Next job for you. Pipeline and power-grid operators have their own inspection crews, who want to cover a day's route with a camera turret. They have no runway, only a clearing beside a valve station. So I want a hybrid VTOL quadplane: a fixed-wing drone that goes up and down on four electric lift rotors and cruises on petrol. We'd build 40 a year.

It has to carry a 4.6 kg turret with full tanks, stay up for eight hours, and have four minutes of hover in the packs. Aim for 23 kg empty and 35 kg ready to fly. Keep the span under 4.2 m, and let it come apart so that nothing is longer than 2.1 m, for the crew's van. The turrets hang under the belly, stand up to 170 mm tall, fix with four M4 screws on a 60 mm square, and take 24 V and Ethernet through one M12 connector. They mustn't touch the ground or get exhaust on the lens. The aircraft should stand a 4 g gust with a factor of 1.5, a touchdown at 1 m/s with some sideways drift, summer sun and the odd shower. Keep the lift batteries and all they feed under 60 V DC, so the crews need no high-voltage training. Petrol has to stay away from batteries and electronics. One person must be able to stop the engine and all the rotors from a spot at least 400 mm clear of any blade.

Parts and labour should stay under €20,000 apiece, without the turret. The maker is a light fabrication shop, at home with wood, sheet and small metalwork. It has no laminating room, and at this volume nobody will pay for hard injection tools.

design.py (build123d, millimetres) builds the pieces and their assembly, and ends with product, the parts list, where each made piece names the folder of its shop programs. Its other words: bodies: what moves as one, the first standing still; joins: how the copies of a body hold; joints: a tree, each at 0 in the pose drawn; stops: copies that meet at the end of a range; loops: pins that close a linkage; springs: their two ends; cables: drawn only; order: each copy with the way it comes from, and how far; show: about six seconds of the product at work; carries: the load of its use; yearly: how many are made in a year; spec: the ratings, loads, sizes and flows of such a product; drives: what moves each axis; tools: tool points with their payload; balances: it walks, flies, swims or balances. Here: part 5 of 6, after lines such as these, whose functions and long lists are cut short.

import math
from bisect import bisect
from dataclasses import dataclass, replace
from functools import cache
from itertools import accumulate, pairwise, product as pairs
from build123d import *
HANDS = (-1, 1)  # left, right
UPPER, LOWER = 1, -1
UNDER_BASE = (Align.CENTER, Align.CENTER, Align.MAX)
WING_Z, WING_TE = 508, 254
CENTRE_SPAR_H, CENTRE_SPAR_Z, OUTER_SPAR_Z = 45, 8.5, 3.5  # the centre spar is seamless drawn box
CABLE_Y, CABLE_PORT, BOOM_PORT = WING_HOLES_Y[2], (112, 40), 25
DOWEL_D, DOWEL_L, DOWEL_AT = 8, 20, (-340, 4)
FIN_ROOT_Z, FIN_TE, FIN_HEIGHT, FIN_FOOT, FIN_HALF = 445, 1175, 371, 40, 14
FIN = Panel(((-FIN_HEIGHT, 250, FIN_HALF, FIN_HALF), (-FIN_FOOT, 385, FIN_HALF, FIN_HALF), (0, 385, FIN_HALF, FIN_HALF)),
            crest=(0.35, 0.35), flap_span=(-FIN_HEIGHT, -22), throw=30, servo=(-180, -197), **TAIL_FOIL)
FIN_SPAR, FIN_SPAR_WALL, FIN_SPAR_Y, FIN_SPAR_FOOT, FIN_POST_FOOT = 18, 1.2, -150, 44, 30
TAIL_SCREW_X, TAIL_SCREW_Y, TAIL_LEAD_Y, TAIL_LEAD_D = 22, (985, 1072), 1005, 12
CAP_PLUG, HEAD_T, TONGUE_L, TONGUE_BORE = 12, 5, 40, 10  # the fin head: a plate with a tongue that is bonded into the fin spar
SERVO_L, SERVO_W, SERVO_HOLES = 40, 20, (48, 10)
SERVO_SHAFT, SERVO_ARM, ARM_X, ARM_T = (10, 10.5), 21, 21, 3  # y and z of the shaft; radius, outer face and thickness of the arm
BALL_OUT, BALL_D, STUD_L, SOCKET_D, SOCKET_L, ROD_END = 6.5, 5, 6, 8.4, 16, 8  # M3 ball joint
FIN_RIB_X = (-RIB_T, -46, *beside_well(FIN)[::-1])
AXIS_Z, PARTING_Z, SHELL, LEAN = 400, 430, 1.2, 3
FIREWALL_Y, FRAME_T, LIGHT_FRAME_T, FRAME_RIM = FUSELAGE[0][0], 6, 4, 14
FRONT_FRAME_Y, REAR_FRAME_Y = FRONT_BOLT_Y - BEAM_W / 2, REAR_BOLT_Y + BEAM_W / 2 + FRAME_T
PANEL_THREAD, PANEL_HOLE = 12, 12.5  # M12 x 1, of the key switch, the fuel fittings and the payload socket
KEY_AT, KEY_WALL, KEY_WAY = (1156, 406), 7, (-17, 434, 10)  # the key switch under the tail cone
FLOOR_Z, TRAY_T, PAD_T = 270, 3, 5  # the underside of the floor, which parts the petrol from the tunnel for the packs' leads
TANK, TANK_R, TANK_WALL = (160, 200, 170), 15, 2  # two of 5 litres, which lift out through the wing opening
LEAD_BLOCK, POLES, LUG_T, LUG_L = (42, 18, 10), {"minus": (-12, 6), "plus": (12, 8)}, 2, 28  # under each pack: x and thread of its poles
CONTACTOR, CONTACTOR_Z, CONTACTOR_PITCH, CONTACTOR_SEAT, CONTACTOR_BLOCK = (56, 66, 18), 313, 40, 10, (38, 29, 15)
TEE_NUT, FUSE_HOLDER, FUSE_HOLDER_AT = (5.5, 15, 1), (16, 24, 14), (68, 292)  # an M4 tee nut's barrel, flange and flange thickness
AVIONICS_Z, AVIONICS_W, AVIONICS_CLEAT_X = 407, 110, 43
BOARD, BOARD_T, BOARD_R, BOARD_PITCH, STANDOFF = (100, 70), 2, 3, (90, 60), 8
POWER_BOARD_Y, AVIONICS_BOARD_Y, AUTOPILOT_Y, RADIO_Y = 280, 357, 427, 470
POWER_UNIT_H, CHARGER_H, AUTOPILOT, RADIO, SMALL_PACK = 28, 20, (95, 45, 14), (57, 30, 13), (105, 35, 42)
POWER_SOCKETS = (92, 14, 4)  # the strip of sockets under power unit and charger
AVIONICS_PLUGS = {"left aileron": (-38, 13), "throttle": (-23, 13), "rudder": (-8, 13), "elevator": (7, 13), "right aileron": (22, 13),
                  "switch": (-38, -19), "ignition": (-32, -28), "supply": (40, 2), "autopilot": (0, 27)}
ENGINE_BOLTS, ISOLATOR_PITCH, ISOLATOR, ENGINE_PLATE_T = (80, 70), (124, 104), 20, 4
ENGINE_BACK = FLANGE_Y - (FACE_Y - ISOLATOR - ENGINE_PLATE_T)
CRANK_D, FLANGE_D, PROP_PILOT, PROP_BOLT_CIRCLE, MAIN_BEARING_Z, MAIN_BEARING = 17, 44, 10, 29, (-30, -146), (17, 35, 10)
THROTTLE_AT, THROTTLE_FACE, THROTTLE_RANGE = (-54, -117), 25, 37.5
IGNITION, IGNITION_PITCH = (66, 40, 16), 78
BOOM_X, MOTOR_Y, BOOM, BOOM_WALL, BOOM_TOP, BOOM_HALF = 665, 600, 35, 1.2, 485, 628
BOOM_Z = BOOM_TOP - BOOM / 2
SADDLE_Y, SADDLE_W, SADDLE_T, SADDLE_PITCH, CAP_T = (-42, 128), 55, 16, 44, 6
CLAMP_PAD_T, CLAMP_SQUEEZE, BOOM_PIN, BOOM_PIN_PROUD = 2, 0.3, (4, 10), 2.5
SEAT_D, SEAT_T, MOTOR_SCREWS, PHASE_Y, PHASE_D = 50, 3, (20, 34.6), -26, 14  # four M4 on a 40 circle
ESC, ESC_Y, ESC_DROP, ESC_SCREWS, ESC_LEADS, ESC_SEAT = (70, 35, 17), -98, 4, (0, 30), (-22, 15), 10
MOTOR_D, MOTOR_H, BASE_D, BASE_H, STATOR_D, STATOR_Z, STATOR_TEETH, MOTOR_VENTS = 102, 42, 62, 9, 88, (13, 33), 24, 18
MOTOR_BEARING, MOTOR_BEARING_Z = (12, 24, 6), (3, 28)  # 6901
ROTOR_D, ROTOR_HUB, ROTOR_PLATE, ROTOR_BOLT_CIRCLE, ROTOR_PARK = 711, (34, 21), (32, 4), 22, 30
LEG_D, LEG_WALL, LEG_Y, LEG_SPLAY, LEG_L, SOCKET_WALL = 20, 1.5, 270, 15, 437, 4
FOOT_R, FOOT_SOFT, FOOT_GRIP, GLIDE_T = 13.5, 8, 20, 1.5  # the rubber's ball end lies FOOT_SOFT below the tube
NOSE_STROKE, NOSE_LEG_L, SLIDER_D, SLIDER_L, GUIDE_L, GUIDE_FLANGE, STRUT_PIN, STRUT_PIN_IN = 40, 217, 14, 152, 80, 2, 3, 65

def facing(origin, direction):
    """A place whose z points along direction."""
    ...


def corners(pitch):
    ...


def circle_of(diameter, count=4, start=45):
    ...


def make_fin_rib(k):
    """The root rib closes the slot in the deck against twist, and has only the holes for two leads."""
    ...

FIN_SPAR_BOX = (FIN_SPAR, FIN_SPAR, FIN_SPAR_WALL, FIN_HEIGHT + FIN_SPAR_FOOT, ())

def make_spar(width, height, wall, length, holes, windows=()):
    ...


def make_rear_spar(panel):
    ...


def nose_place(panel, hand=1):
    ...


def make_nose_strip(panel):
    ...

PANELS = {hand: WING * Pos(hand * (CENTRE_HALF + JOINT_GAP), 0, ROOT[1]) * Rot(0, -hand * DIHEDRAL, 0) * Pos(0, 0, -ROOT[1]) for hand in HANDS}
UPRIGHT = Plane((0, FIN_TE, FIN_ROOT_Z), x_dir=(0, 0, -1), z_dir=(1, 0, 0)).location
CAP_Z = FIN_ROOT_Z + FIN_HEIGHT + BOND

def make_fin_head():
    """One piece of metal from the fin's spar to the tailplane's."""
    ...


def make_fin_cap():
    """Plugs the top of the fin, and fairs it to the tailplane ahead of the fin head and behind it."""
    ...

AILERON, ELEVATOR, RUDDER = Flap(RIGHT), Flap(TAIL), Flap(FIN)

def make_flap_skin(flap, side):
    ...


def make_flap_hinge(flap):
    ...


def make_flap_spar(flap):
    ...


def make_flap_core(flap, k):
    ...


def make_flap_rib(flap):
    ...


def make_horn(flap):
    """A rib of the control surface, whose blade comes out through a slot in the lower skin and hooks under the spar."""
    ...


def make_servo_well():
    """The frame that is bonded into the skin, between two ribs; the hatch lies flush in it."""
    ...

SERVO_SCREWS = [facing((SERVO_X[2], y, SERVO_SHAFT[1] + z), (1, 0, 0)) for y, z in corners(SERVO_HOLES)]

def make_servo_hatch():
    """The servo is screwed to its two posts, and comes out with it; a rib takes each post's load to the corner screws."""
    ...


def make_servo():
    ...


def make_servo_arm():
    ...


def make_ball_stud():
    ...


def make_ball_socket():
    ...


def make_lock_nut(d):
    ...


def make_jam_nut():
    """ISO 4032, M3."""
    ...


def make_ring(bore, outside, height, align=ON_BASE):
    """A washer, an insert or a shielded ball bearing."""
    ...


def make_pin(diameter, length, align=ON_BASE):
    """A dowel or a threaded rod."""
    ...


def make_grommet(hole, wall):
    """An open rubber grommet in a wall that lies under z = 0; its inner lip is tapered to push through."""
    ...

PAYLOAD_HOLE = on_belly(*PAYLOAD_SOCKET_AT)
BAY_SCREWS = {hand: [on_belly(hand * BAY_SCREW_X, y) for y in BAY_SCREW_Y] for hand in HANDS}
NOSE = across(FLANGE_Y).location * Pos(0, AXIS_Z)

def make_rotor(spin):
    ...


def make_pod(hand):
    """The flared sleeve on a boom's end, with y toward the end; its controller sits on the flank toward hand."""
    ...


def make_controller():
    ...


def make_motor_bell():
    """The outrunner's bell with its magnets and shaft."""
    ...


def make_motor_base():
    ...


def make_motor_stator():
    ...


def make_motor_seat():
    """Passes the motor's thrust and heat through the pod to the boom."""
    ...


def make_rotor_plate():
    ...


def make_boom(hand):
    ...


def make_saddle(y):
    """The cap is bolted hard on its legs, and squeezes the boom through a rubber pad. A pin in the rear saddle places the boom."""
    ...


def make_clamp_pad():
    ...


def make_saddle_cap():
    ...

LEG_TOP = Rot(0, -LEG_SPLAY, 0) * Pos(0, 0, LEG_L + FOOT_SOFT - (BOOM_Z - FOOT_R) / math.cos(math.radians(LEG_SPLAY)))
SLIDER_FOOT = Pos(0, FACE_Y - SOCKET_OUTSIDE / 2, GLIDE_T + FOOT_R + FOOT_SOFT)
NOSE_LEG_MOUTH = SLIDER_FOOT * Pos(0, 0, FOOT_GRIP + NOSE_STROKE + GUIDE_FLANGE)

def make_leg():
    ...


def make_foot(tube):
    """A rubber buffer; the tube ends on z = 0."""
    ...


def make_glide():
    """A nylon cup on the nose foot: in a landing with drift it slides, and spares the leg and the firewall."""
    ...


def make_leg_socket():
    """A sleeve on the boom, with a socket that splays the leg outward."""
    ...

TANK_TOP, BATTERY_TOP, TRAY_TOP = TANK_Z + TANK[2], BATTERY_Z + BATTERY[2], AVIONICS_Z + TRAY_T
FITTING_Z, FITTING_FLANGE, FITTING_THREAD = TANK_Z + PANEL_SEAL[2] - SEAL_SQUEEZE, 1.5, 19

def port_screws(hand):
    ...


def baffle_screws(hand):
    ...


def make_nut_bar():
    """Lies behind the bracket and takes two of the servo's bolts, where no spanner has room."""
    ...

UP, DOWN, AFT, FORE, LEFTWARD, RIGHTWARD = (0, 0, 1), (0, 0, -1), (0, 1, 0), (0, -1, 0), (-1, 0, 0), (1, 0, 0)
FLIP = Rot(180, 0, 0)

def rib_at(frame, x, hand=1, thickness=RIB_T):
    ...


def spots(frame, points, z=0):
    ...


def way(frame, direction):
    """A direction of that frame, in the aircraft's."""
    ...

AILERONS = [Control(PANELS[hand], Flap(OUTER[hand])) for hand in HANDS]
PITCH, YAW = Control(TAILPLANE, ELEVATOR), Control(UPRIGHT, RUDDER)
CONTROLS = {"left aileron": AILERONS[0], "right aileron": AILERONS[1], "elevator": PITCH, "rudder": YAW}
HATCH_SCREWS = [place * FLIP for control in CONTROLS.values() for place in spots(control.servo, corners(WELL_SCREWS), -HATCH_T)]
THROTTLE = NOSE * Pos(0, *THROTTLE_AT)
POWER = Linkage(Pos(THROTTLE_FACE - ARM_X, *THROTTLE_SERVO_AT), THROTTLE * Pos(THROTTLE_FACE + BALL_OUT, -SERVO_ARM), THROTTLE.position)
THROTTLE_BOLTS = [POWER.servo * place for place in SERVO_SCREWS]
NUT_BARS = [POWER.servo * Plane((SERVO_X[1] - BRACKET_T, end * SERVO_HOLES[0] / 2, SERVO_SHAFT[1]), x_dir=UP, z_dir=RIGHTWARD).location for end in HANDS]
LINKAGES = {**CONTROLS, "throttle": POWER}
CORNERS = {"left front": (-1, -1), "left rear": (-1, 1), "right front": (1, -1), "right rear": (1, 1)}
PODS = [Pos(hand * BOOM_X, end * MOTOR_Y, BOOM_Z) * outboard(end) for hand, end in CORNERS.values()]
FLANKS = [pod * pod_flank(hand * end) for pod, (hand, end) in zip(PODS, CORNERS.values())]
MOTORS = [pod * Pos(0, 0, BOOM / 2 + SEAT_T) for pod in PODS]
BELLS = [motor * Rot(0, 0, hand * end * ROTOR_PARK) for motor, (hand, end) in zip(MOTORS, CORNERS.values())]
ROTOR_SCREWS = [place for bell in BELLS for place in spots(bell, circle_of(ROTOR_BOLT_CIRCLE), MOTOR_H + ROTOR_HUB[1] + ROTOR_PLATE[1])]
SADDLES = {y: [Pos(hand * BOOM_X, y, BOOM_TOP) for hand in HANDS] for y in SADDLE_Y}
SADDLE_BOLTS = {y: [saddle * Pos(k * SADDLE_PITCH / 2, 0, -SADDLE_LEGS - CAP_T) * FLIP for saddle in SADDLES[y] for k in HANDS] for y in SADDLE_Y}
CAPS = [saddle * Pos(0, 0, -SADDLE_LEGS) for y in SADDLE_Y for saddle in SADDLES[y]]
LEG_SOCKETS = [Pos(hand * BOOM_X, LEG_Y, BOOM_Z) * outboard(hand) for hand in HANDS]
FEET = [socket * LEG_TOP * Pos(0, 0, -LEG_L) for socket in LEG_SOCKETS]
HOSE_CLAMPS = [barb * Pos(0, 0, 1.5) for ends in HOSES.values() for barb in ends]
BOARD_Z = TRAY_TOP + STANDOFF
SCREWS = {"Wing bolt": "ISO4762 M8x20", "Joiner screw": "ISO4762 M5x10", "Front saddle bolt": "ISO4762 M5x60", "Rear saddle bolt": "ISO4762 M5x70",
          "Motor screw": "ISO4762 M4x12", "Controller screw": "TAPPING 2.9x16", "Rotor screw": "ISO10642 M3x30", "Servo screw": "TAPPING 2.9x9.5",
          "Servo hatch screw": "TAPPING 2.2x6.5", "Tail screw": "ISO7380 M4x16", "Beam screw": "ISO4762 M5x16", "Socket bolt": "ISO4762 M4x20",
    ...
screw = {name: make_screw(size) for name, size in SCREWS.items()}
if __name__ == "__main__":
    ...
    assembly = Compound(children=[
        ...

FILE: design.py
        UPRIGHT * Pos(-FIN_HEIGHT, FIN_SPAR_Y) * make_spar(*FIN_SPAR_BOX),  # Fin spar-1
        UPRIGHT * Pos(-FIN_HEIGHT) * make_rear_spar(FIN),  # Fin post-1
        UPRIGHT * nose_place(FIN) * make_nose_strip(FIN),  # Fin nose strip-1
        rib_at(UPRIGHT, FIN_RIB_X[0]) * make_fin_rib(0),  # Fin root rib-1
        rib_at(UPRIGHT, FIN_RIB_X[1]) * make_fin_rib(1),  # Fin rib A-1
        rib_at(UPRIGHT, FIN_RIB_X[2]) * make_fin_rib(2),  # Fin rib B-1
        rib_at(UPRIGHT, FIN_RIB_X[3]) * make_fin_rib(3),  # Fin rib C-1
        Pos() * make_fin_cap(),  # Fin cap-1
        Pos(0, FIN_TE + FIN_SPAR_Y, CAP_Z) * make_fin_head(),  # Fin head-1
        Pos(0, TAIL_LEAD_Y, CAP_Z) * make_ring(TAIL_LEAD_D - 2, TAIL_LEAD_D, HEAD_T),  # Tail lead sleeve-1
        YAW.skins[UPPER] * make_flap_skin(RUDDER, UPPER),  # Rudder right skin-1
        YAW.skins[LOWER] * make_flap_skin(RUDDER, LOWER),  # Rudder left skin-1
        YAW.spar * make_flap_spar(RUDDER),  # Rudder spar-1
        YAW.cores[0] * make_flap_core(RUDDER, 0),  # Rudder long core-1
        YAW.cores[1] * make_flap_core(RUDDER, 1),  # Rudder short core-1
        YAW.horn * make_horn(RUDDER),  # Rudder horn-1
        *[place * make_flap_rib(RUDDER) for place in YAW.ribs],  # Rudder rib
        YAW.strip * make_flap_hinge(RUDDER),  # Rudder hinge-1

        *[control.nut * make_lock_nut(3) for control in CONTROLS.values()],  # Horn nut
        *[control.servo * make_servo_well() for control in CONTROLS.values()],  # Servo well
        *[control.servo * make_servo_hatch() for control in CONTROLS.values()],  # Servo hatch
        *[place * screw["Servo hatch screw"] for place in HATCH_SCREWS],  # Servo hatch screw
        *[link.servo * make_servo() for link in LINKAGES.values()],  # Servo
        *[link.servo * make_servo_arm() for link in LINKAGES.values()],  # Servo arm
        *[control.servo * place * screw["Servo screw"] for control in CONTROLS.values() for place in SERVO_SCREWS],  # Servo screw
        *[place * screw["Throttle bolt"] for place in THROTTLE_BOLTS],  # Throttle bolt
        *[place * make_nut_bar() for place in NUT_BARS],  # Nut bar
        *[place * make_ball_stud() for link in LINKAGES.values() for place in link.studs],  # Ball stud
        *[place * make_ball_socket() for link in LINKAGES.values() for place in link.sockets],  # Ball socket
        *[place * facing((SOCKET_L, 0, 0), RIGHTWARD) * make_jam_nut() for link in LINKAGES.values() for place in link.sockets],  # Jam nut
        *[control.rod * control.make_rod() for control in AILERONS],  # Aileron rod
        PITCH.rod * PITCH.make_rod(),  # Elevator rod-1
        YAW.rod * YAW.make_rod(),  # Rudder rod-1
        POWER.rod * POWER.make_rod(),  # Throttle rod-1

        Pos(-BOOM_X, 0, BOOM_Z) * make_boom(-1),  # Left boom-1
        Pos(BOOM_X, 0, BOOM_Z) * make_boom(1),  # Right boom-1
        *[Pos(hand * BOOM_X, CABLE_Y + WING_TE, BOOM_TOP) * make_grommet(BOOM_PORT, BOOM_WALL) for hand in HANDS],  # Boom grommet
        *[motor * Pos(0, PHASE_Y) * make_ring(PHASE_D - 2, PHASE_D, SEAT_T + BOOM_WALL + 1, UNDER_BASE) for motor in MOTORS],  # Phase sleeve
        *[place * make_saddle(SADDLE_Y[0]) for place in SADDLES[SADDLE_Y[0]]],  # Front saddle
        *[place * make_saddle(SADDLE_Y[1]) for place in SADDLES[SADDLE_Y[1]]],  # Rear saddle
        *[place * Pos(0, 0, -BOOM_PIN_PROUD) * make_pin(*BOOM_PIN) for place in SADDLES[SADDLE_Y[1]]],  # Boom pin
        *[place * make_clamp_pad() for place in CAPS],  # Clamp pad
        *[place * make_saddle_cap() for place in CAPS],  # Saddle cap
        *[place * screw["Front saddle bolt"] for place in SADDLE_BOLTS[SADDLE_Y[0]]],  # Front saddle bolt
        *[place * screw["Rear saddle bolt"] for place in SADDLE_BOLTS[SADDLE_Y[1]]],  # Rear saddle bolt
        *[place * make_leg_socket() for place in LEG_SOCKETS],  # Leg socket
        *[place * LEG_TOP * make_leg() for place in LEG_SOCKETS],  # Boom leg
        *[place * make_foot(LEG_D) for place in FEET],  # Foot
        SLIDER_FOOT * Pos(0, 0, -FOOT_SOFT) * make_glide(),  # Glide-1
        *[PODS[k] * make_pod(1) for k in (0, 3)],  # Pod A
        *[PODS[k] * make_pod(-1) for k in (1, 2)],  # Pod B
        *[place * make_controller() for place in FLANKS],  # Motor controller
        *[place * Pos(x, 0, ESC_SEAT) * screw["Controller screw"] for place in FLANKS for x in ESC_SCREWS],  # Controller screw
        *[pod * Pos(0, 0, BOOM / 2) * make_motor_seat() for pod in PODS],  # Motor seat
        *[place * FLIP * screw["Motor screw"] for pod in PODS for place in spots(pod, corners(MOTOR_SCREWS), BOOM / 2 - BOOM_WALL)],  # Motor screw
        *[place * make_motor_base() for place in MOTORS],  # Motor base
        *[place * make_motor_stator() for place in MOTORS],  # Motor stator
        *[place * Pos(0, 0, z) * make_ring(*MOTOR_BEARING) for place in MOTORS for z in MOTOR_BEARING_Z],  # Motor bearing
        *[place * make_motor_bell() for place in BELLS],  # Motor bell
        *[BELLS[k] * Pos(0, 0, MOTOR_H) * make_rotor(-1) for k in (0, 3)],  # Clockwise rotor
        *[BELLS[k] * Pos(0, 0, MOTOR_H) * make_rotor(1) for k in (1, 2)],  # Anticlockwise rotor
        *[place * Pos(0, 0, MOTOR_H + ROTOR_HUB[1]) * make_rotor_plate() for place in BELLS],  # Rotor plate
        *[place * screw["Rotor screw"] for place in ROTOR_SCREWS],  # Rotor screw
    ])


# ======================================================================== The product: pieces

RED, BLUE, GRAPHITE, BLACK = "#d8121e paint", "#1c2a96 paint", "#2e3134 paint", "black anodised"
ALLOY, SHEET_ALLOY, STRONG_ALLOY = "aluminium 6061-T6", "aluminium 5052-H32", "aluminium 7075-T6"


def made(material, finish, *names, folder=None, **more):
    return {name: {"folder": folder or name.lower().replace(" ", "_"), "material": material, "finish": finish, **more} for name in names}


def bought(what, material, finish, grams, *threads, **more):
    return {"bought": what, "material": material, "finish": finish, "grams": grams, **({"threads": list(threads)} if threads else {}), **more}


PITCHES = {3: 0.5, 4: 0.7, 5: 0.8, 6: 1, 8: 1.25, PANEL_THREAD: 1}


def threaded(d, places, length, male=False):
    """Threads that run from each place down its z."""
    return [{"male": male, "d": d, "pitch": PITCHES[d], "from": xyz(place.position), "to": xyz((place * Pos(0, 0, -length)).position)} for place in places]


def xyz(point):
    return [round(value, 4) for value in point]


LIFT_MOTOR = "brushless outrunner motor 102 x 42, 120 rpm/V, 52 V 3 kW"
ENGINE = "two-stroke petrol motor, opposed twin 60 cc, 3.7 kW, with 500 W starter-generator"
SERVO = "sealed digital servo 40 x 20, IP67, 8 V, 3 N m, steel gears"
BALL_JOINT = "M3 ball joint"

PIECES = {
    **made("ABS", RED, "Lower shell", "Upper shell", "Left upper skin", "Left lower skin", "Fin right skin", "Fin left skin",
           "Rudder right skin", "Rudder left skin"),
    **made("ABS", BLUE, "Centre upper skin", "Centre lower skin", "Right upper skin", "Right lower skin", "Tailplane upper skin",
           "Tailplane lower skin", "Elevator upper skin", "Elevator lower skin"),
    **made("ABS", RED, "Left aileron upper skin", folder="aileron_upper_skin"),
    **made("ABS", RED, "Left aileron lower skin", folder="aileron_lower_skin"),
    **made("ABS", BLUE, "Right aileron upper skin", folder="aileron_upper_skin"),
    **made("ABS", BLUE, "Right aileron lower skin", folder="aileron_lower_skin"),
    **made("PA12", RED, "Tail cone", "Deck hatch", "Belly hatch", "Avionics hatch", "Spinner", "Fin cap"),
    **made("PA12", BLUE, "Upper left cowl", "Upper right cowl", "Lower left cowl", "Lower right cowl", "Left winglet", "Right winglet",
           "Left tail tip", "Right tail tip"),
    **made("PA12", GRAPHITE, "Pod A", "Pod B", "Leg socket", "Servo well", "Servo hatch"),
    **made("PA12", "white plastic", "Deck ring", "Left hatch rail", "Right hatch rail", "Front bolt block", "Rear bolt block", "Glide",
           "Battery guard", "Strut guide"),
    **made("plywood", "varnished plywood", "Firewall", "Battery frame", "Front wing frame", "Rear wing frame", "Middle frame", "Tank tray", "Keel",
           "Avionics tray", "Battery web", "Battery ledge", "Longeron", "Front floor", "Bearer", "Fitting pad"),  # sealed against fuel and rain
    **made("plywood", RED, "Wing seat", "Wing sill"),
    **made("plywood", "plywood", "Aft frame", "Fin spar frame", "Fin yoke", "Fin post frame", "Centre rib", "Root rib", "Wing rib A", "Wing rib B",
           "Wing rib C", "Wing rib D", "Wing rib E", "Wing bay rib", "Aileron rib", "Tail rib A", "Tail rib B", "Tail rib C", "Inner well rib",
           "Outer well rib", "Tail bay rib", "Elevator rib", "Fin root rib", "Fin rib A", "Fin rib B", "Fin rib C", "Rudder rib"),
    **made("spruce", "spruce", "Centre rear spar", "Outer rear spar", "Tailplane rear spar", "Fin post", "Aileron spar", "Elevator spar", "Rudder spar",
           "Centre nose strip", "Outer nose strip", "Tail nose strip", "Fin nose strip"),
    # Rigid closed-cell structural foam
    **made("foam", "light grey foam", *(f"{kind} {size} core" for kind in ("Aileron", "Elevator", "Rudder") for size in ("long", "short")),
           "Centre liner", *(f"{kind} {letter}" for kind in ("Wing liner", "Packer", "Lower liner") for letter in "ABCD"), "Centre lower liner",
           "Centre shim", "Outer shim", "Tip shim", *(f"Tail liner {letter}" for letter in "ABCDEFGH")),
    **made("foam", "black foam", "Tank pad", "Tank chock", "Autopilot pad"),
    **made("rubber EPDM", "black rubber", "Clamp pad"),
    **made("fabric", "black fabric", "Aileron hinge", "Elevator hinge", "Rudder hinge"),
    **made(ALLOY, "aluminium", "Outer spar", "Tailplane spar", "Fin spar", "Front beam", "Rear beam", "Cleat", "Nut bar", "Hardpoint",
           "Front bush", "Rear bush", "Engine plate", "Spinner backplate", "Propeller washer", "Fin head", "Tail arm"),
    **made(ALLOY, BLACK, "Front saddle", "Rear saddle", "Saddle cap", "Motor seat", "Rotor plate", "Payload post", "Payload plate", "Nose leg socket"),
    **made(ALLOY, GRAPHITE, "Left boom", "Right boom", "Boom leg"),
    **made(STRONG_ALLOY, GRAPHITE, "Nose leg"),
    **made(STRONG_ALLOY, BLACK, "Nose slider"),
    **made("spring steel", "zinc steel", "Nose spring"),
    **made(SHEET_ALLOY, "aluminium", "Aileron horn", "Elevator horn", "Rudder horn", "Throttle bracket", "Heat shield"),
    **made(SHEET_ALLOY, BLACK, "Baffle"),
    **made(STRONG_ALLOY, "aluminium", "Centre spar", "Wing joiner", "Boom rib", "Bolt web"),
    **made("stainless steel 304", "steel", "Firewall facing", "Fuel pipe"),
    **made("HDPE", "white plastic", "Tank", "Drip tray"),
    **made("FR4", "green", "Power board", "Avionics board"),

    # Every screw or ball stud that goes into metal without a lock nut takes medium thread-locker, which has no join here
    **{name: {"bought": size, "finish": "blackened steel"} for name, size in SCREWS.items()},
    "Beam washer": {"bought": "ISO7089 M5"}, "Firewall washer": {"bought": "ISO7089 M4"}, "Isolator washer": {"bought": "ISO7089 M6"},
    "Plate washer": {"bought": "ISO7089 M6"}, "Spring washer": {"bought": "ISO7089 M8"},
    "Minus washer": {"bought": "DIN137 M6"}, "Plus washer": {"bought": "DIN137 M8"},
    "Horn nut": {"bought": "ISO10511 M3"}, "Socket nut": {"bought": "ISO10511 M4"}, "Isolator nut": {"bought": "ISO7040 M6"},
    "Jam nut": {"bought": "ISO4032 M3"}, "Panel nut": {"bought": "ISO4035 M12x1"},
    "Cowl insert": {"bought": "INSERT M4x6"},
    "Incidence pin": {"bought": f"ISO2338 {DOWEL_D}x{DOWEL_L}"}, "Boom pin": {"bought": f"ISO2338 {BOOM_PIN[0]}x{BOOM_PIN[1]}"},
    "Strut pin": {"bought": f"ISO2338 {STRUT_PIN}x{LEG_D}"},
    "Tee nut": bought("four-prong tee nut M4", "mild steel S235", "zinc steel", 2, *threaded(4, [Pos(0, 0, TEE_NUT[2])], FRAME_T + 0.5)),
    **{f"{name} rod": {"bought": f"ROD M3x{link.length}"}
       for name, link in (("Aileron", AILERONS[0]), ("Elevator", PITCH), ("Rudder", YAW), ("Throttle", POWER))},
    "Standoff": bought("hexagon spacer M3 x 8, male and female", "brass C360", "nickel", 2,
                       *threaded(3, [Pos()], STANDOFF, True), *threaded(3, [Pos(0, 0, STANDOFF)], 6)),

    "Motor base": bought(LIFT_MOTOR, ALLOY, BLACK, 80, *threaded(4, spots(FLIP, corners(MOTOR_SCREWS)), BASE_H)),
    "Motor stator": bought(LIFT_MOTOR, "electrical steel M270-35A", "copper", 300),
    "Motor bearing": bought(LIFT_MOTOR, "bearing steel 100Cr6", "steel", 10),
    "Motor bell": bought(LIFT_MOTOR, ALLOY, "#3a3f44 paint", 230, *threaded(3, spots(Pos(), circle_of(ROTOR_BOLT_CIRCLE), MOTOR_H), 7)),
    "Motor controller": bought("brushless motor controller 52 V 80 A", ALLOY, BLACK, 110),
    "Clockwise rotor": bought("carbon rotor 28 x 9.2, clockwise", "carbon fibre", GRAPHITE, 85),
    "Anticlockwise rotor": bought("carbon rotor 28 x 9.2, anticlockwise", "carbon fibre", GRAPHITE, 85),
    "Propeller": bought("carbon propeller 24 x 12", "carbon fibre", GRAPHITE, 140),
    "Engine": bought(ENGINE, "aluminium A356", "#1b1c1e paint", 1250,
                     *threaded(6, spots(Pos(0, 0, ENGINE_BACK) * FLIP, corners(ENGINE_BOLTS)), 15),
                     *threaded(4, [facing(point, FORE) for hand in HANDS for point in port_screws(hand)], 10),
                     *threaded(3, [facing(point, AFT) for hand in HANDS for point in baffle_screws(hand)], 8)),
    "Generator stator": bought(ENGINE, "electrical steel M270-35A", "copper", 260),
    "Main bearing": bought(ENGINE, "bearing steel 100Cr6", "steel", 39),
    "Crankshaft": bought(ENGINE, "alloy steel 42CrMo4", "steel", 560, *threaded(5, spots(Pos(), circle_of(PROP_BOLT_CIRCLE)), 11)),
    "Throttle": bought(ENGINE, "brass C360", "brass", 10, *threaded(3, [facing((THROTTLE_FACE, -SERVO_ARM, 0), RIGHTWARD)], ARM_T)),
    "Silencer": bought("stainless silencer for a 30 cc cylinder", "stainless steel 304", "blackened steel", 130),
    "Lagging": bought("glass-fibre heat tape 25 x 1.5 with lacing wire, 700 C", "glass", "black fabric", 18),
    "Tailpipe": bought("stainless weld elbow 14 x 1 with a tail", "stainless steel 304", "blackened steel", 15),
    "Ignition": bought("potted twin electronic ignition 8 V 8 W", ALLOY, "aluminium", 140, *threaded(4, [Pos(hand * IGNITION_PITCH / 2, 0, 5) for hand in HANDS], 5)),
    "Isolator": bought("silicone bobbin mount 20 x 20, M6 male and female, 90 N/mm axial, 16 N/mm in shear", "silicone", "black rubber", 18,
                       *threaded(6, [Pos()], 16, True), *threaded(6, [Pos(0, 0, ISOLATOR)], 8)),
    "Servo": bought(SERVO, ALLOY, BLACK, 66),
    "Servo arm": bought(SERVO, ALLOY, "aluminium", 4, *threaded(3, [facing((ARM_X, SERVO_SHAFT[0], SERVO_SHAFT[1] - SERVO_ARM), RIGHTWARD)], ARM_T)),
    "Ball stud": bought(BALL_JOINT, "stainless steel 303", "steel", 1.2, *threaded(3, [Pos(0, 0, -BALL_OUT)], STUD_L, True)),
    "Ball socket": bought(BALL_JOINT, "PA6-GF30", "black plastic", 0.8, *threaded(3, [facing((SOCKET_L, 0, 0), RIGHTWARD)], SOCKET_L - 5)),
    "Lift battery": bought("LiPo pack 7S 25.9 V 12 Ah 25 C with protection, screw terminals, cell taps and thermistor", "PVC", "black plastic", 2000,
                           *(thread for x, d in POLES.values() for thread in threaded(d, [Pos(x, 0, -LEAD_BLOCK[2]) * FLIP], LEAD_BLOCK[2]))),
    "Fuse link": bought("bolt-down fuse 200 A 70 V on two insulated 25 mm2 braids, M8 and M6 eyes", "copper", "red plastic", 45),
    "Minus lug": bought("crimp ring lug 25 mm2, M6", "copper", "copper", 9), "Plus lug": bought("crimp ring lug 25 mm2, M8", "copper", "copper", 10),
    "Contactor": bought("solid-state contactor 80 V 300 A with pre-charge, current sensor and 5 V 3 A regulator", ALLOY, BLACK, 120),
    "Fuse holder": bought("sealed holder with blade fuse 5 A 80 V", "PA6", "black plastic", 8),
    "Payload socket": bought("M12 hybrid panel socket IP67, 24 V 6 A and Ethernet", "brass C360", "nickel", 16, *threaded(PANEL_THREAD, [Pos()], 10, True)),
    "Starter battery": bought("LiPo pack 6S 22.2 V 2.2 Ah with protection and thermistor", "PVC", "black plastic", 320),
    "Power unit": bought("generator power unit 500 W with engine starter, 24 V and 8 V 25 A out", ALLOY, BLACK, 280,
                         *threaded(3, spots(Pos(), corners(BOARD_PITCH)), 7)),
    "Charger": bought("in-flight balancing charger 24 V to 58.8 V 200 W with thermistor inputs", ALLOY, BLACK, 190, *threaded(3, spots(Pos(), corners(BOARD_PITCH)), 7)),
    "Autopilot": bought("autopilot with three inertial units and barometers, 5 V 3 W", "ABS", "black plastic", 75),
    "Radio": bought("telemetry radio 900 MHz 5 V with whip antenna", "ABS", "black plastic", 25),
    "Satellite receiver": bought("GNSS receiver 5 V", "ABS", "black plastic", 15),
    "Compass": bought("three-axis compass 5 V", "ABS", "black plastic", 6),
    "Pitot": bought("pitot-static probe with airspeed sensor 5 V", ALLOY, BLACK, 16),
    "Arming switch": bought("three-pole key switch M12, off, on and armed, 60 V 2 A", "zinc", "chrome", 14, *threaded(PANEL_THREAD, [Pos()], 18, True)),
    **{name: bought(what, ALLOY, "aluminium", grams, *threaded(PANEL_THREAD, [Pos()], FITTING_THREAD, True)) for name, what, grams in (
        ("Filler", "long bulkhead fuel coupling M12, dry-break, with barb", 13), ("Tank vent", "long bulkhead vent M12, open to air, with barb", 10),
        ("Tray drain", "long bulkhead drain M12", 10))},
    "Feed valve": bought("anti-siphon fuel valve, opens at 3 kPa, barb and 4 mm compression end", ALLOY, "aluminium", 6),
    "Pipe union": bought("hose barb with a 4 mm compression end", ALLOY, "aluminium", 2),
    "Hose clamp": bought("stepless ear clamp for a 6 hose", "stainless steel 304", "steel", 0.4),
    **{name: bought(f"split rubber cable entry {size} for a {wall} wall", "rubber FKM", "black rubber", grams) for name, size, wall, grams in (
        ("Firewall grommet", "32 x 8.5", 6, 4), ("Engine lead grommet", "32 x 8.5", 6, 4), ("Bulkhead grommet", "32 x 8.5", 4, 3),
        ("Main lead grommet", "39 x 15", 6, 6), ("Tunnel grommet", "54 x 15", 6, 10), ("Wing lead grommet", "106 x 12", 6, 18))},
    "Pipe grommet": bought("open grommet 9 x 4 for a 6 wall", "rubber FKM", "black rubber", 1),
    "Belly grommet": bought("open grommet 15 x 10 for a 1.2 wall", "rubber NBR", "black rubber", 0.8),
    "Boom grommet": bought("open grommet 25 x 20 for a 1.2 wall", "rubber EPDM", "black rubber", 1.5),
    "Phase sleeve": bought("rubber cable sleeve 12 x 14", "rubber EPDM", "black rubber", 0.3),
    "Tail lead sleeve": bought("rubber cable sleeve 10 x 12", "rubber EPDM", "black rubber", 0.2),
    "Panel seal": bought("flat sealing washer 12 x 16 x 1.5", "rubber NBR", "black rubber", 0.2),
    "Tank stopper": bought("three-line tank stopper 26 with filter pickup", "rubber NBR", "black rubber", 30),
    "Rear stopper": bought("two-line tank stopper 26 with filter pickup", "rubber NBR", "black rubber", 28),
    "Wing socket": bought("keyed six-pole socket 5 A", "PA6", "green plastic", 3),
    "Wing plug": bought("keyed six-pole plug 5 A", "PA6", "green plastic", 3),
    "Tank strap": bought("hook-and-loop strap 25 x 750", "fabric", "black fabric", 15),

    "Battery strap": bought("hook-and-loop strap 20 x 800", "fabric", "black fabric", 13),
    "Starter battery strap": bought("hook-and-loop strap 25 x 200", "fabric", "black fabric", 4),
    "Foot": bought("rubber ferrule for 20 tube", "rubber EPDM", "black rubber", 16),
    "Nose foot": bought("rubber ferrule for 14 tube", "rubber EPDM", "black rubber", 19),
}


# ======================================================================== The product: bodies, joints and joins

def one(*names):
    return [f"{name}-1" for name in names]


def some(name, *numbers):
    return [f"{name}-{number}" for number in numbers]


def batch(name, each, k=0):
    """The k-th set of that many copies."""
    return some(name, *range(k * each + 1, (k + 1) * each + 1))


def joined(how, firsts, seconds):
    return [[a, b, how] for a, b in pairs(firsts, seconds)]


def paired(how, firsts, seconds):
    return [[a, b, how] for a, b in zip(firsts, seconds)]


def flap_copies(kind, k, skins):
    return {**{part: f"{kind} {part}-{k + 1}" for part in ("spar", "horn", "hinge")}, "ribs": batch(f"{kind} rib", 2, k),
            "cores": [f"{kind} {size} core-{k + 1}" for size in ("long", "short")], "upper": f"{skins[0]} skin-1", "lower": f"{skins[1]} skin-1"}


FLAP_COPIES = [flap_copies("Aileron", 0, ("Left aileron upper", "Left aileron lower")),
               flap_copies("Aileron", 1, ("Right aileron upper", "Right aileron lower")),
               flap_copies("Elevator", 0, ("Elevator upper", "Elevator lower")), flap_copies("Rudder", 0, ("Rudder right", "Rudder left"))]
# The fixed upper skin, lower skin and rear spar ahead of each control surface
BAYS = [one("Left upper skin", "Left lower skin") + some("Outer rear spar", 1), one("Right upper skin", "Right lower skin") + some("Outer rear spar", 2),
        one("Tailplane upper skin", "Tailplane lower skin", "Tailplane rear spar"), one("Fin right skin", "Fin left skin", "Fin post")]
RODS = some("Aileron rod", 1, 2) + one("Elevator rod", "Rudder rod", "Throttle rod")
ROTORS = ["Clockwise rotor-1", "Anticlockwise rotor-1", "Anticlockwise rotor-2", "Clockwise rotor-2"]
POD_COPIES = ["Pod A-1", "Pod B-1", "Pod B-2", "Pod A-2"]
SIDES = ("Left", "Right")
WING_RIBS, WING_LINERS, WING_PACKERS, LOWER_LINER_COPIES = (
    [[f"{name} {letter}-{k + 1}" for letter in letters] for k in range(2)]
    for name, letters in (("Wing rib", "ABCDE"), ("Wing liner", "ABCD"), ("Packer", "ABCD"), ("Lower liner", "ABCD")))
WING_SHIMS = [[*batch("Outer shim", 3, k), f"Tip shim-{k + 1}"] for k in range(2)]
TAIL_LINER_COPIES = {side: one(*(f"Tail liner {letter}" for letter in inner)) + [f"Tail liner {letter}-{number}" for letter in "EFGH"]
                     for side, inner, number in ((UPPER, "AD", 1), (LOWER, "BC", 2))}
FIN_RIBS = one("Fin root rib", "Fin rib A", "Fin rib B", "Fin rib C")
WELL_RIBS = [WING_RIBS[0][1:3], WING_RIBS[1][1:3], one("Inner well rib", "Outer well rib"), FIN_RIBS[2:]]
TAIL_RIBS = [[f"Tail rib {letter}-{k + 1}" for letter in "ABC"] for k in range(2)]
UPPER_COWL, LOWER_COWL = (one(f"{level} left cowl", f"{level} right cowl") for level in ("Upper", "Lower"))
FRAMES = one("Firewall", "Battery frame", "Front wing frame", "Rear wing frame", "Middle frame", "Aft frame", "Fin spar frame", "Fin post frame",
             "Fin yoke")

BODIES = {"airframe": one("Lower shell"),
          "propeller": one("Crankshaft", "Spinner backplate", "Propeller", "Propeller washer", "Spinner", "Spinner screw") + batch("Propeller bolt", 4),
          "throttle": ["Throttle-1", "Ball stud-10"], "nose slider": one("Nose slider", "Spring washer", "Nose foot", "Glide")}
JOINTS = [{"name": "propeller", "type": "hinge", "on": "airframe", "moves": "propeller", "at": xyz(NOSE.position), "axis": FORE},
          {"name": "throttle", "type": "hinge", "on": "airframe", "moves": "throttle", "at": xyz(THROTTLE.position), "axis": RIGHTWARD,
           "range": [-THROTTLE_RANGE, THROTTLE_RANGE]},
          {"name": "nose strut", "type": "slide", "on": "airframe", "moves": "nose slider", "at": xyz(NOSE_LEG_MOUTH.position), "axis": UP,
           "range": [0, NOSE_STROKE]}]
SERVO_RATING = (1, 2.7, 400)  # at its shaft: N m for good, N m for a moment, degrees a second
DRIVES = [{"joint": "propeller", "by": ["Engine-1", "Crankshaft-1"], "rated": 4, "peak": 5, "speed": 48000}]
LOOPS, JOINS = [], []

for k, corner in enumerate(CORNERS):
    name = f"{corner} rotor"
    BODIES[name] = [f"Motor bell-{k + 1}", ROTORS[k], f"Rotor plate-{k + 1}", *batch("Rotor screw", 4, k)]
    JOINTS.append({"name": name, "type": "hinge", "on": "airframe", "moves": name, "at": xyz(MOTORS[k].position), "axis": UP})
    DRIVES.append({"joint": name, "by": [f"Motor stator-{k + 1}", f"Motor bell-{k + 1}"], "rated": 3.5, "peak": 6, "speed": 32400})

for k, (name, control) in enumerate(CONTROLS.items()):
    flap, (upper, lower, rear_spar), throw = FLAP_COPIES[k], BAYS[k], control.flap.panel.throw
    skins = [flap["upper"], flap["lower"]]
    BODIES[name] = [flap["spar"], *flap["cores"], *flap["ribs"], *skins, flap["horn"], f"Horn nut-{k + 1}", f"Ball stud-{2 * k + 2}"]
    JOINTS.append({"name": name, "type": "hinge", "on": "airframe", "moves": name, "at": xyz(control.hinge),
                   "axis": xyz(control.axis), "range": [-throw, throw], "flexes": flap["hinge"]})
    JOINS += (joined("glue", skins, flap["cores"] + flap["ribs"]) + joined("glue", [flap["spar"]], [*flap["cores"], flap["lower"]])
              + joined("glue", [flap["hinge"]], [flap["spar"], flap["upper"], rear_spar, upper])
              + joined("glue", [flap["horn"]], [flap["spar"], *flap["cores"]]) + joined("glue", [f"Servo well-{k + 1}"], [lower, *WELL_RIBS[k]])
              + joined("glue", [lower], [rear_spar, upper]))

for k, (name, link) in enumerate(LINKAGES.items()):
    arm, rod, axis = f"{name} servo", f"{name} rod", xyz(link.axis)
    BODIES[arm] = [f"Servo arm-{k + 1}", f"Ball stud-{2 * k + 1}"]
    BODIES[rod] = [RODS[k], *batch("Ball socket", 2, k), *batch("Jam nut", 2, k)]
    JOINTS += [{"name": arm, "type": "hinge", "on": "airframe", "moves": arm, "at": xyz(link.shaft), "axis": axis},
               {"name": rod, "type": "hinge", "on": arm, "moves": rod, "at": xyz(link.balls[0]), "axis": axis}]
    LOOPS.append({"between": [rod, name], "at": xyz(link.balls[1]), "axis": axis})
    DRIVES.append({"joint": name, "by": [f"Servo-{k + 1}", f"Servo arm-{k + 1}"], "rated": round(SERVO_RATING[0] * link.ratio, 1),
                   "peak": round(SERVO_RATING[1] * link.ratio, 1), "speed": round(SERVO_RATING[2] / link.ratio, -1)})

CENTRE_SKINS = one("Centre upper skin", "Centre lower skin")
CENTRE_RIBS = [batch("Centre rib", 2, k) + batch("Boom rib", 2, k) + [f"Bolt web-{k + 1}"] for k in range(2)]
JOINS += (joined("glue", batch("Centre rear spar", 2) + batch("Front bolt block", 2) + one("Rear bolt block", "Centre nose strip"), CENTRE_SKINS)
          + joined("glue", one("Centre lower skin"), one("Centre upper skin", "Pitot"))
          + joined("glue", batch("Centre liner", 4), one("Centre upper skin", "Centre spar"))
          + joined("glue", batch("Centre lower liner", 4), one("Centre lower skin")) + joined("glue", batch("Centre shim", 4), one("Centre spar"))
          + paired("glue", batch("Centre lower liner", 4), batch("Centre shim", 4))
          + joined("glue", one("Centre spar"), batch("Front bolt block", 2)) + joined("glue", one("Rear bolt block"), batch("Bolt web", 2))
          + paired("glue", batch("Front bush", 2) + one("Rear bush"), batch("Front bolt block", 2) + one("Rear bolt block")))
for k, side in enumerate(SIDES):
    skins, ribs = one(f"{side} upper skin", f"{side} lower skin"), [f"Root rib-{k + 1}", *WING_RIBS[k]]
    boom = one(f"{side} boom")
    JOINS += (joined("glue", CENTRE_RIBS[k], [*CENTRE_SKINS, "Centre spar-1", f"Centre rear spar-{k + 1}"])
              + joined("glue", ribs, [*skins, f"Outer spar-{k + 1}", f"Outer rear spar-{k + 1}"])
              + joined("glue", batch("Wing bay rib", 2, k) + [f"Outer nose strip-{k + 1}", f"{side} winglet-1"], skins)
              + joined("glue", WING_LINERS[k], skins[:1]) + paired("glue", WING_LINERS[k], WING_PACKERS[k])
              + joined("glue", LOWER_LINER_COPIES[k], skins[1:]) + paired("glue", LOWER_LINER_COPIES[k], WING_SHIMS[k])
              + joined("glue", WING_PACKERS[k] + WING_SHIMS[k], [f"Outer spar-{k + 1}"])
              + joined("glue", ribs[:1], [f"Incidence pin-{k + 1}", f"Wing plug-{k + 1}"]) + [[f"Wing socket-{k + 1}", f"Boom rib-{2 * k + 2}", "glue"]]
              + joined("glue", batch("Boom rib", 2, k), batch("Hardpoint", 2, k)) + [[f"Boom pin-{k + 1}", f"Rear saddle-{k + 1}", "press"]]
              + joined("glue", TAIL_RIBS[k], BAYS[2] + one("Tailplane spar"))
              + joined("glue", [f"Tail bay rib-{k + 1}", f"Tail nose strip-{k + 1}", f"{side} tail tip-1"], BAYS[2][:2])
              + joined("glue", boom, [*POD_COPIES[2 * k:2 * k + 2], f"Leg socket-{k + 1}"])
              + joined("glue", [f"Boom leg-{k + 1}"], [f"Leg socket-{k + 1}", f"Foot-{k + 1}"]))
JOINS += (joined("glue", batch("Tail arm", 2), BAYS[2][:2] + one("Tailplane spar")) + joined("glue", WELL_RIBS[2], BAYS[2] + one("Tailplane spar"))
          + joined("glue", TAIL_LINER_COPIES[UPPER], BAYS[2][:1]) + joined("glue", TAIL_LINER_COPIES[LOWER], BAYS[2][1:2])
          + joined("glue", FIN_RIBS, BAYS[3] + one("Fin spar")) + joined("glue", one("Fin cap", "Fin nose strip", "Upper shell"), BAYS[3][:2])
          + joined("glue", one("Fin spar"), one("Fin cap", "Fin head")) + paired("glue", one("Fin spar", "Fin post"), one("Fin spar frame", "Fin post frame"))
          + joined("glue", one("Fin yoke"), one("Fin spar", "Fin spar frame", "Fin root rib"))
          + joined("glue", one("Lower shell", "Upper shell"), FRAMES + one("Tail cone") + batch("Longeron", 2))
          + joined("glue", batch("Longeron", 2), FRAMES[:6]) + joined("glue", one("Upper shell"), one("Lower shell", "Deck ring"))
          + joined("glue", one("Lower shell"), one("Left hatch rail", "Right hatch rail", "Tank tray", "Front floor"))
          + joined("glue", batch("Wing seat", 2), FRAMES[2:4] + one("Upper shell")) + joined("glue", one("Wing sill"), one("Upper shell"))
          + joined("glue", one("Firewall"), batch("Cleat", 5) + one("Firewall facing", "Battery web"))
          + joined("glue", one("Battery frame"), one("Battery web", "Fuel pipe") + batch("Battery ledge", 2) + batch("Tank pad", 2))
          + joined("glue", one("Rear wing frame"), some("Cleat", 7, 8) + batch("Tee nut", 2) + one("Tank chock"))
          + joined("glue", one("Middle frame"), some("Cleat", 9, 10)) + joined("glue", one("Front wing frame"), one("Fuel pipe"))
          + joined("glue", one("Tank tray"), FRAMES[2:4] + batch("Keel", 2) + batch("Bearer", 2) + one("Fitting pad") + some("Panel nut", 2, 3, 4))
          + joined("glue", one("Front floor"), FRAMES[1:3] + batch("Bearer", 2) + ["Cleat-6"]) + joined("glue", batch("Keel", 2), FRAMES[2:4])
          + paired("glue", one("Nose leg", "Nose slider", "Glide"), one("Nose leg socket", "Nose foot", "Nose foot"))
          + [[*UPPER_COWL, "glue"], [*LOWER_COWL, "glue"], ["Strut pin-1", "Nose leg-1", "press"]]
          + joined("crimp", one("Feed valve", "Pipe union"), one("Fuel pipe")) + paired("weld", batch("Tailpipe", 2), batch("Silencer", 2))
          + paired("glue", batch("Clamp pad", 4) + one("Tail lead sleeve"), batch("Saddle cap", 4) + one("Fin head"))
          + paired("glue", batch("Phase sleeve", 4), batch("Motor seat", 4)) + paired("tie", batch("Lagging", 2), batch("Silencer", 2)))
# Knurled inserts, melted in with an iron
JOINS += paired("press", UPPER_COWL, batch("Cowl insert", 2))
# A stopper goes in loose and is spread by its screw
JOINS += paired("press", one("Tank stopper", "Rear stopper"), batch("Tank", 2))
# Hook-and-loop straps, which open by hand. The tanks' go under the bearers; the packs' hang over the web, and close at the hatch
JOINS += (paired("tie", batch("Tank strap", 2), batch("Tank", 2)) + joined("tie", batch("Tank strap", 2), batch("Bearer", 2))
          + joined("tie", batch("Battery strap", 2), batch("Lift battery", 2) + one("Battery web"))
          + joined("tie", one("Starter battery strap"), one("Starter battery", "Avionics tray")))
# Double-sided tape, which peels off
JOINS += (joined("glue", batch("Autopilot pad", 2), one("Avionics tray", "Autopilot")) + joined("glue", batch("Fuse holder", 2), one("Rear wing frame"))
          + paired("glue", one("Radio", "Satellite receiver", "Compass"), one("Avionics tray", "Deck hatch", "Aft frame")))


# ======================================================================== The product: order of assembly

def put(copies, direction=None, travel=60):
    step = {"put": [copies] if isinstance(copies, str) else list(copies)}
    return step | {"from": xyz(direction), "travel": travel} if direction else step


def group(name, *steps):
    return {"group": name, "steps": list(steps)}


def tied(copies):
    return {"put": copies, "in_place": "tied"}


def led(copy, *moves):
    """Comes in by several straight moves, which are listed from its place outward."""
    return {"put": [copy], "path": [list(move) for move in moves]}


def lined(skin, liners, up):
    """The liners are bonded into the skin while it lies in its cradle."""
    return [group(f"lined {skin}", put(f"{skin}-1"), put(liners, -Vector(up))), put(f"@lined {skin}", up, 80)]


def flap_steps(k):
    """Builds a control surface aside, and lays it in its bay."""
    name, control = list(CONTROLS.items())[k]
    flap, up, aft = FLAP_COPIES[k], way(control.frame, UP), way(control.frame, AFT)
    return [group(name, put(flap["spar"]), put(flap["horn"], aft), put(flap["cores"], aft), put(flap["ribs"], aft), put(flap["lower"], -up),
                  put(flap["hinge"], up), put(flap["upper"], up)),
            put(f"@{name}", up, 100)]


def link_steps(k):
    name, link = list(LINKAGES.items())[k]
    run = (link.balls[1] - link.balls[0]).normalized()
    ends = [[f"Ball socket-{n}", f"Ball stud-{n}"] for n in (2 * k + 1, 2 * k + 2)]
    nuts = batch("Jam nut", 2, k)
    return [group(f"{name} link", put(RODS[k]), put(nuts[0], -run, 30), put(nuts[1], run, 30), put(ends[0], -run, 30), put(ends[1], run, 30)),
            put(f"@{name} link", link.axis, 14)]


def servo_steps(k):
    name, control = list(CONTROLS.items())[k]
    inward = way(control.servo, UP)
    return [put(f"Servo well-{k + 1}", -inward),
            group(f"{name} servo", put(f"Servo hatch-{k + 1}"), put([f"Servo-{k + 1}", f"Servo arm-{k + 1}"], inward),
                  put(batch("Servo screw", 4, k), control.axis)),
            put(f"@{name} servo", -inward), put(batch("Servo hatch screw", 4, k), -inward), *link_steps(k), put(f"Horn nut-{k + 1}", -control.axis, 20)]


def outer_panel_steps(k):
    hand, side = HANDS[k], SIDES[k]
    out, up = way(PANELS[hand], (hand, 0, 0)), way(PANELS[hand], UP)
    return [group(f"{side} panel", put(f"Outer spar-{k + 1}"), put(f"Root rib-{k + 1}", -out), *(put(rib, out, 900) for rib in WING_RIBS[k]),
                  put(f"Outer rear spar-{k + 1}", AFT), put(f"Outer nose strip-{k + 1}", FORE), put(WING_PACKERS[k], up), put(WING_SHIMS[k], -up),
                  put([f"Incidence pin-{k + 1}", f"Wing plug-{k + 1}"], -out), *lined(f"{side} lower skin", LOWER_LINER_COPIES[k], -up),
                  put(batch("Wing bay rib", 2, k), up),
                  *flap_steps(k), *lined(f"{side} upper skin", WING_LINERS[k], up), put(f"{side} winglet-1", out), *servo_steps(k)),
            put(f"Wing joiner-{k + 1}", (hand, 0, 0), 350), put(f"Joiner screw-{2 * k + 1}", DOWN),
            put(f"@{side} panel", out, 260), put(f"Joiner screw-{2 * k + 2}", -up)]


def boom_steps(k):
    steps = [put(f"{SIDES[k]} boom-1"), put(f"Leg socket-{k + 1}", AFT, 420), put(f"Boom grommet-{k + 1}", UP)]
    for n, end in zip((2 * k, 2 * k + 1), HANDS):
        flank = way(FLANKS[n], UP)
        steps += [put(POD_COPIES[n], (0, end, 0), 220), put(f"Motor seat-{n + 1}", UP), put(f"Phase sleeve-{n + 1}", UP),
                  put([f"Motor base-{n + 1}", f"Motor stator-{n + 1}", *batch("Motor bearing", 2, n), f"Motor bell-{n + 1}"], UP),
                  put(batch("Motor screw", 4, n), DOWN, 80), put(f"Motor controller-{n + 1}", flank), put(batch("Controller screw", 2, n), flank)]
    down_leg = way(LEG_SOCKETS[k] * LEG_TOP, DOWN)
    return [group(f"{SIDES[k]} boom", *steps, put(f"Boom leg-{k + 1}", down_leg, 90), put(f"Foot-{k + 1}", down_leg)),
            group(f"saddle {k + 1}", put(f"Rear saddle-{k + 1}"), put(f"Boom pin-{k + 1}", UP)), put(f"@saddle {k + 1}", DOWN),
            put(f"Front saddle-{k + 1}", DOWN), put(f"@{SIDES[k]} boom", DOWN, 140), put(some("Clamp pad", k + 1, k + 3), DOWN),
            put(some("Saddle cap", k + 1, k + 3), DOWN), put(batch("Front saddle bolt", 2, k) + batch("Rear saddle bolt", 2, k), DOWN, 90)]


FIREWALL_STEPS = group(
    "firewall", put("Firewall-1"), put("Firewall facing-1", FORE), put(one("Firewall grommet", "Pipe grommet"), FORE),
    put(batch("Cleat", 4), FORE), put("Cleat-5", AFT),
    put("Nose leg socket-1", FORE), put("Ignition-1", FORE), put(batch("Socket bolt", 4), FORE), put(batch("Isolator", 4), FORE),
    put(batch("Firewall washer", 6) + batch("Isolator washer", 4), AFT),
    put(batch("Socket nut", 4) + batch("Isolator nut", 4) + batch("Ignition screw", 2), AFT))
SKELETON_STEPS = group(
    "skeleton", put("Tank tray-1"), put(batch("Keel", 2) + batch("Payload post", 4) + some("Panel nut", 2, 3, 4), DOWN), put(batch("Post screw", 4), UP),
    put(batch("Bearer", 2) + one("Fitting pad"), UP), put("Drip tray-1", UP), put(some("Panel seal", 2, 3, 4), UP),
    put(one("Tank vent", "Filler", "Tray drain"), UP, 100),
    group("front frame", put("Front wing frame-1"), put(one("Front beam", "Main lead grommet"), AFT), put(batch("Beam washer", 4), FORE),
          put(batch("Beam screw", 4), FORE)),
    put("@front frame", FORE, 180), put("Front floor-1", DOWN), put("Cleat-6", DOWN),
    group("rear frame", put("Rear wing frame-1"), put(one("Rear beam", "Tank chock") + batch("Tee nut", 2), FORE),
          put(one("Tunnel grommet", "Engine lead grommet", "Wing lead grommet") + some("Cleat", 7, 8) + some("Beam washer", 5, 6), AFT),
          put(some("Beam screw", 5, 6), AFT)),
    put("@rear frame", AFT),
    group("bulkhead", put("Battery frame-1"), put(batch("Tank pad", 2) + one("Bulkhead grommet"), AFT), put("Battery web-1", FORE),
          put(batch("Battery ledge", 2), FORE, 120)),
    put("@bulkhead", FORE), put("Fuel pipe-1", FORE, 260), FIREWALL_STEPS, put("@firewall", FORE), put("Pipe union-1", FORE),
    put("Longeron-1", LEFTWARD),
    group("middle frame", put("Middle frame-1"), put(some("Cleat", 9, 10), FORE)), put("@middle frame", RIGHTWARD),
    group("aft frame", put("Aft frame-1"), put("Compass-1", FORE)), put("@aft frame", RIGHTWARD), put("Longeron-2", RIGHTWARD))
AVIONICS_STEPS = group(
    "avionics", put("Avionics tray-1"), put(one("Power unit", "Charger", "Starter battery"), DOWN), tied(one("Starter battery strap")),
    put(batch("Standoff", 8) + batch("Autopilot pad", 2) + one("Radio"), UP), put(one("Power board", "Avionics board", "Autopilot"), UP),
    put(batch("Board screw", 8), UP))
FIN_STEPS = group(
    "fin", put("Fin spar-1"), *(put(rib, DOWN, 280) for rib in FIN_RIBS[::-1]), put("Fin post-1", AFT), put("Fin nose strip-1", FORE),
    put("Fin left skin-1", LEFTWARD), *flap_steps(3), put("Fin right skin-1", RIGHTWARD), put("Fin cap-1", UP), put("Fin head-1", UP, 80),
    put("Tail lead sleeve-1", UP), *servo_steps(3))
# The fin and its frames are bonded to the upturned deck, where each joint can be clamped and seen
DECK_STEPS = group(
    "deck", put("Upper shell-1"), put("Deck ring-1", DOWN, 100), FIN_STEPS, put("@fin", UP, 140),
    put(one("Fin spar frame", "Fin post frame"), DOWN, 100), put("Fin yoke-1", DOWN, 100))
TAIL_CONE_STEPS = group(
    "tail cone", put("Tail cone-1"), led("Panel nut-1", (0, 0, KEY_WALL), (0, -60, 0)), put("Panel seal-1", DOWN), put("Arming switch-1", DOWN))
TAILPLANE_STEPS = group(
    "tailplane", put("Tailplane spar-1"), put("Tail arm-1", LEFTWARD, 560), *(put(copy, RIGHTWARD, 560) for copy in ("Tail arm-2", *WELL_RIBS[2])),
    *(put(rib, (hand, 0, 0), 400) for hand, ribs in zip(HANDS, TAIL_RIBS) for rib in ribs), put("Tailplane rear spar-1", AFT),
    put(batch("Tail nose strip", 2), FORE), *lined("Tailplane lower skin", TAIL_LINER_COPIES[LOWER], DOWN), put(batch("Tail bay rib", 2), UP),
    *flap_steps(2), *lined("Tailplane upper skin", TAIL_LINER_COPIES[UPPER], UP),
    put("Left tail tip-1", LEFTWARD), put("Right tail tip-1", RIGHTWARD), *servo_steps(2))
ENGINE_STEPS = group(
    "engine", put("Engine plate-1"), put("Throttle bracket-1", FORE), put(batch("Bracket screw", 2), FORE, 100),
    put(one("Engine", "Generator stator", "Crankshaft", "Throttle") + batch("Main bearing", 2), FORE, 140), put(batch("Engine screw", 4), AFT),
    put(["Servo-5", "Servo arm-5"], RIGHTWARD, 140), put(batch("Nut bar", 2), DOWN), put(batch("Throttle bolt", 4), RIGHTWARD, 140),
    *link_steps(4), put(batch("Baffle", 2), UP, 90), put(batch("Baffle screw", 4), UP))
CENTRE_STEPS = group(
    "centre section", put("Centre spar-1"),
    group("rear bolt", put("Rear bolt block-1"), put("Bolt web-1", LEFTWARD), put("Bolt web-2", RIGHTWARD)), put("@rear bolt", RIGHTWARD, 740),
    *(put(copy, (hand, 0, 0), 720) for k, hand in enumerate(HANDS) for copy in (f"Front bolt block-{k + 1}", *CENTRE_RIBS[k][:4])),
    put(batch("Centre rear spar", 2), AFT, 100), put("Centre nose strip-1", FORE),
    *(put([*batch("Hardpoint", 2, k), f"Wing socket-{k + 1}"], (hand, 0, 0), 100) for k, hand in enumerate(HANDS)),
    put(batch("Centre shim", 4), DOWN), *lined("Centre lower skin", batch("Centre lower liner", 4), DOWN), put("Pitot-1", DOWN),
    *lined("Centre upper skin", batch("Centre liner", 4), UP),
    put(batch("Front bush", 2) + one("Rear bush"), UP, 90), *boom_steps(0), *boom_steps(1))
# The tanks go in through the wing opening, and come out the same way: the rear one straight up, the front one after sliding aft
TANK_STEPS = [
    put("Feed valve-1", AFT), *(step for k, stopper in enumerate(one("Tank stopper", "Rear stopper"), 1)
                                for step in [group(f"tank {k}", put(f"Tank-{k}"), put(stopper, UP, 220))]),
    led("@tank 1", (0, TANK[1] - 20, 0), (0, 0, 260)), put("@tank 2", UP, 260), tied(batch("Tank strap", 2))]
NOSE_LEG_STEPS = [
    put("Nose leg-1", DOWN, 90), put("Nose spring-1", DOWN, 260), put("Spring washer-1", DOWN, 140), put("Strut guide-1", DOWN, 120),
    put("Nose slider-1", DOWN, 140), put("Strut pin-1", RIGHTWARD), put("Nose foot-1", DOWN), put("Glide-1", DOWN)]

ORDER = [
    put("Lower shell-1"), put(one("Left hatch rail", "Right hatch rail"), UP, 200), put(batch("Belly grommet", 3) + ["Panel seal-5"], DOWN),
    put("Payload socket-1", way(PAYLOAD_HOLE, UP)), put("Panel nut-5", way(PAYLOAD_HOLE, DOWN), 40),
    SKELETON_STEPS, put("@skeleton", UP, 300), put("Payload plate-1", DOWN), put(batch("Payload plate screw", 4), DOWN),
    DECK_STEPS, put("@deck", UP, 120), put(batch("Wing seat", 2), UP), put("Wing sill-1", UP),
    TAIL_CONE_STEPS, put("@tail cone", AFT), *TANK_STEPS,
    *(led(copy, (0, 20, 0), (-hand * FUSE_HOLDER_AT[0], 0, 0), (0, 0, -140)) for hand, copy in zip(HANDS, batch("Fuse holder", 2))),
    led("Contactor-1", (0, 20, 0), (0, 0, -140)),
    *(led(copy, (0, 30, 0), (0, 0, -140)) for copy in batch("Contactor screw", 2)),
    TAILPLANE_STEPS, put("@tailplane", UP, 100), put(batch("Tail screw", 4), DOWN),
    *NOSE_LEG_STEPS,
    ENGINE_STEPS, put("@engine", FORE, 100), put(batch("Heat shield", 2), DOWN, 100), put(batch("Plate washer", 2), FORE, 260),
    put(batch("Isolator screw", 4), FORE, 260),
    *(step for k in (1, 2) for step in (group(f"silencer {k}", put(f"Silencer-{k}"), put(f"Tailpipe-{k}", DOWN),
                                              {"put": [f"Lagging-{k}"], "in_place": "wound"}), put(f"@silencer {k}", DOWN, 140))),
    put(batch("Silencer screw", 4), DOWN, 140), {"put": batch("Hose clamp", len(HOSE_CLAMPS)), "in_place": "threaded"},
    group("upper cowl", put(UPPER_COWL[0]), put(UPPER_COWL[1], RIGHTWARD), put(batch("Cowl insert", 2), DOWN)), put("@upper cowl", UP, 140),
    group("lower cowl", put(LOWER_COWL[0]), put(LOWER_COWL[1], RIGHTWARD)), put("@lower cowl", DOWN, 160),
    put(batch("Cowl screw", 2), LEFTWARD), put(batch("Cowl screw", 2, 1), RIGHTWARD), put(batch("Cowl screw", 2, 2), DOWN, 90),
    *(put(copy, FORE, 120) for copy in one("Spinner backplate", "Propeller", "Propeller washer")), put(batch("Propeller bolt", 4), FORE, 120),
    put("Spinner-1", FORE, 120), put("Spinner screw-1", FORE),
    CENTRE_STEPS, put("@centre section", UP, 460), put(batch("Wing bolt", 3), UP, 100), *outer_panel_steps(0), *outer_panel_steps(1),
    AVIONICS_STEPS, put("@avionics", DOWN, 260), put(batch("Tray screw", 4), DOWN, 200), put("Avionics hatch-1", DOWN, 100),
    *(put(copy, way(place, UP), 40) for copy, place in zip(batch("Avionics hatch screw", 8), BAY_SCREWS[-1] + BAY_SCREWS[1])),
    group("deck hatch", put("Deck hatch-1"), put("Satellite receiver-1", DOWN)), put("@deck hatch", UP), put(batch("Deck screw", 8), UP),
    put(ROTORS, UP), put(batch("Rotor plate", 4), UP), put(batch("Rotor screw", 16), UP),
    *(led(pack, (0, -FRAME_T - 0.5, 0), (0, 0, -240)) for pack in batch("Lift battery", 2)), tied(batch("Battery strap", 2)),
    put("Battery guard-1", DOWN, 240), put(one("Minus lug", "Plus lug", "Fuse link"), DOWN), put(batch("Minus washer", 2) + batch("Plus washer", 2), DOWN),
    put(batch("Minus screw", 2) + batch("Plus screw", 2), DOWN), put("Belly hatch-1", DOWN), put(batch("Belly screw", 2), DOWN)]


# ======================================================================== The product: leads and hoses

def lead(d, colour, *points):
    """A lead along straight runs between the points, bent at each by three and a half diameters where there is room."""
    points = [Vector(point.position if isinstance(point, Location) else point) for point in points]
    runs = [(b - a).length for a, b in pairwise(points)]
    ways = [(b - a).normalized() for a, b in pairwise(points)]
    wanted = [0, *(3.5 * d * math.tan(math.radians(a.get_angle(b)) / 2) for a, b in pairwise(ways)), 0]
    room = [min(0.98 * run / (a + b or 1), 1) for run, (a, b) in zip(runs, pairwise(wanted))]
    through = [(points[0], ways[0])]
    for k in range(1, len(points) - 1):
        reach = wanted[k] * min(room[k - 1], room[k])
        through += [(points[k] - ways[k - 1] * reach, ways[k - 1]), (points[k] + ways[k] * reach, ways[k])]
    return {"d": d, "finish": f"{colour} rubber", "through": [["airframe", xyz(at), xyz(heading)] for at, heading in [*through, (points[-1], ways[-1])]]}


def rise(plugs, name, z, aside=0):
    """From a plug on one of the boards straight up to z."""
    x, y = plugs[name]
    y += AVIONICS_BOARD_Y if plugs is AVIONICS_PLUGS else POWER_BOARD_Y
    return (x + aside, y, BOARD_Z + BOARD_T), (x + aside, y, z)


def drop(box, x, z):
    """From a socket under the power unit or the charger straight down to z."""
    y, height = box
    return (x, y, AVIONICS_Z - height - POWER_SOCKETS[2]), (x, y, z)


def socket(x, row, z):
    """From z straight down into one of the autopilot's three rows of sockets."""
    y = AUTOPILOT_Y + 13 * row
    return (x, y, z), (x, y, TRAY_TOP + PAD_T + AUTOPILOT[2] - 5)


def into_servo(control, hand):
    """Along the span from that side, and into the servo's front end."""
    return [control.servo * Pos(x, y, 14) for x, y in ((hand * 70, -32), (-17, -32), (-17, -SERVO_L / 2))]


WAY_Y, WAY_Z, SIGNAL_Z, TAIL_LANE = WING_TE + CABLE_Y, WING_Z + CENTRE_SPAR_Z, 507, 460
UNIT, CHARGER, NOTCH_X = (POWER_BOARD_Y, POWER_UNIT_H), (AVIONICS_BOARD_Y, CHARGER_H), BOARD[0] / 2 + 3.5
SIDE_BY_SIDE, STUD_TOP = 2.8, BOARD_Z + BOARD_T + 14  # half the pitch in a bundle; the seat of a lug on the power board
TERMINAL_Y, BLOCK_Y, HOLDER_Y = (REAR_FRAME_Y + aft for aft in (CONTACTOR[2] / 2, CONTACTOR[2] - CONTACTOR_BLOCK[2], FUSE_HOLDER[2]))
IGNITION_Y, IGNITION_TOP = FIREWALL_Y - 11, AXIS_Z + IGNITION[1] / 2
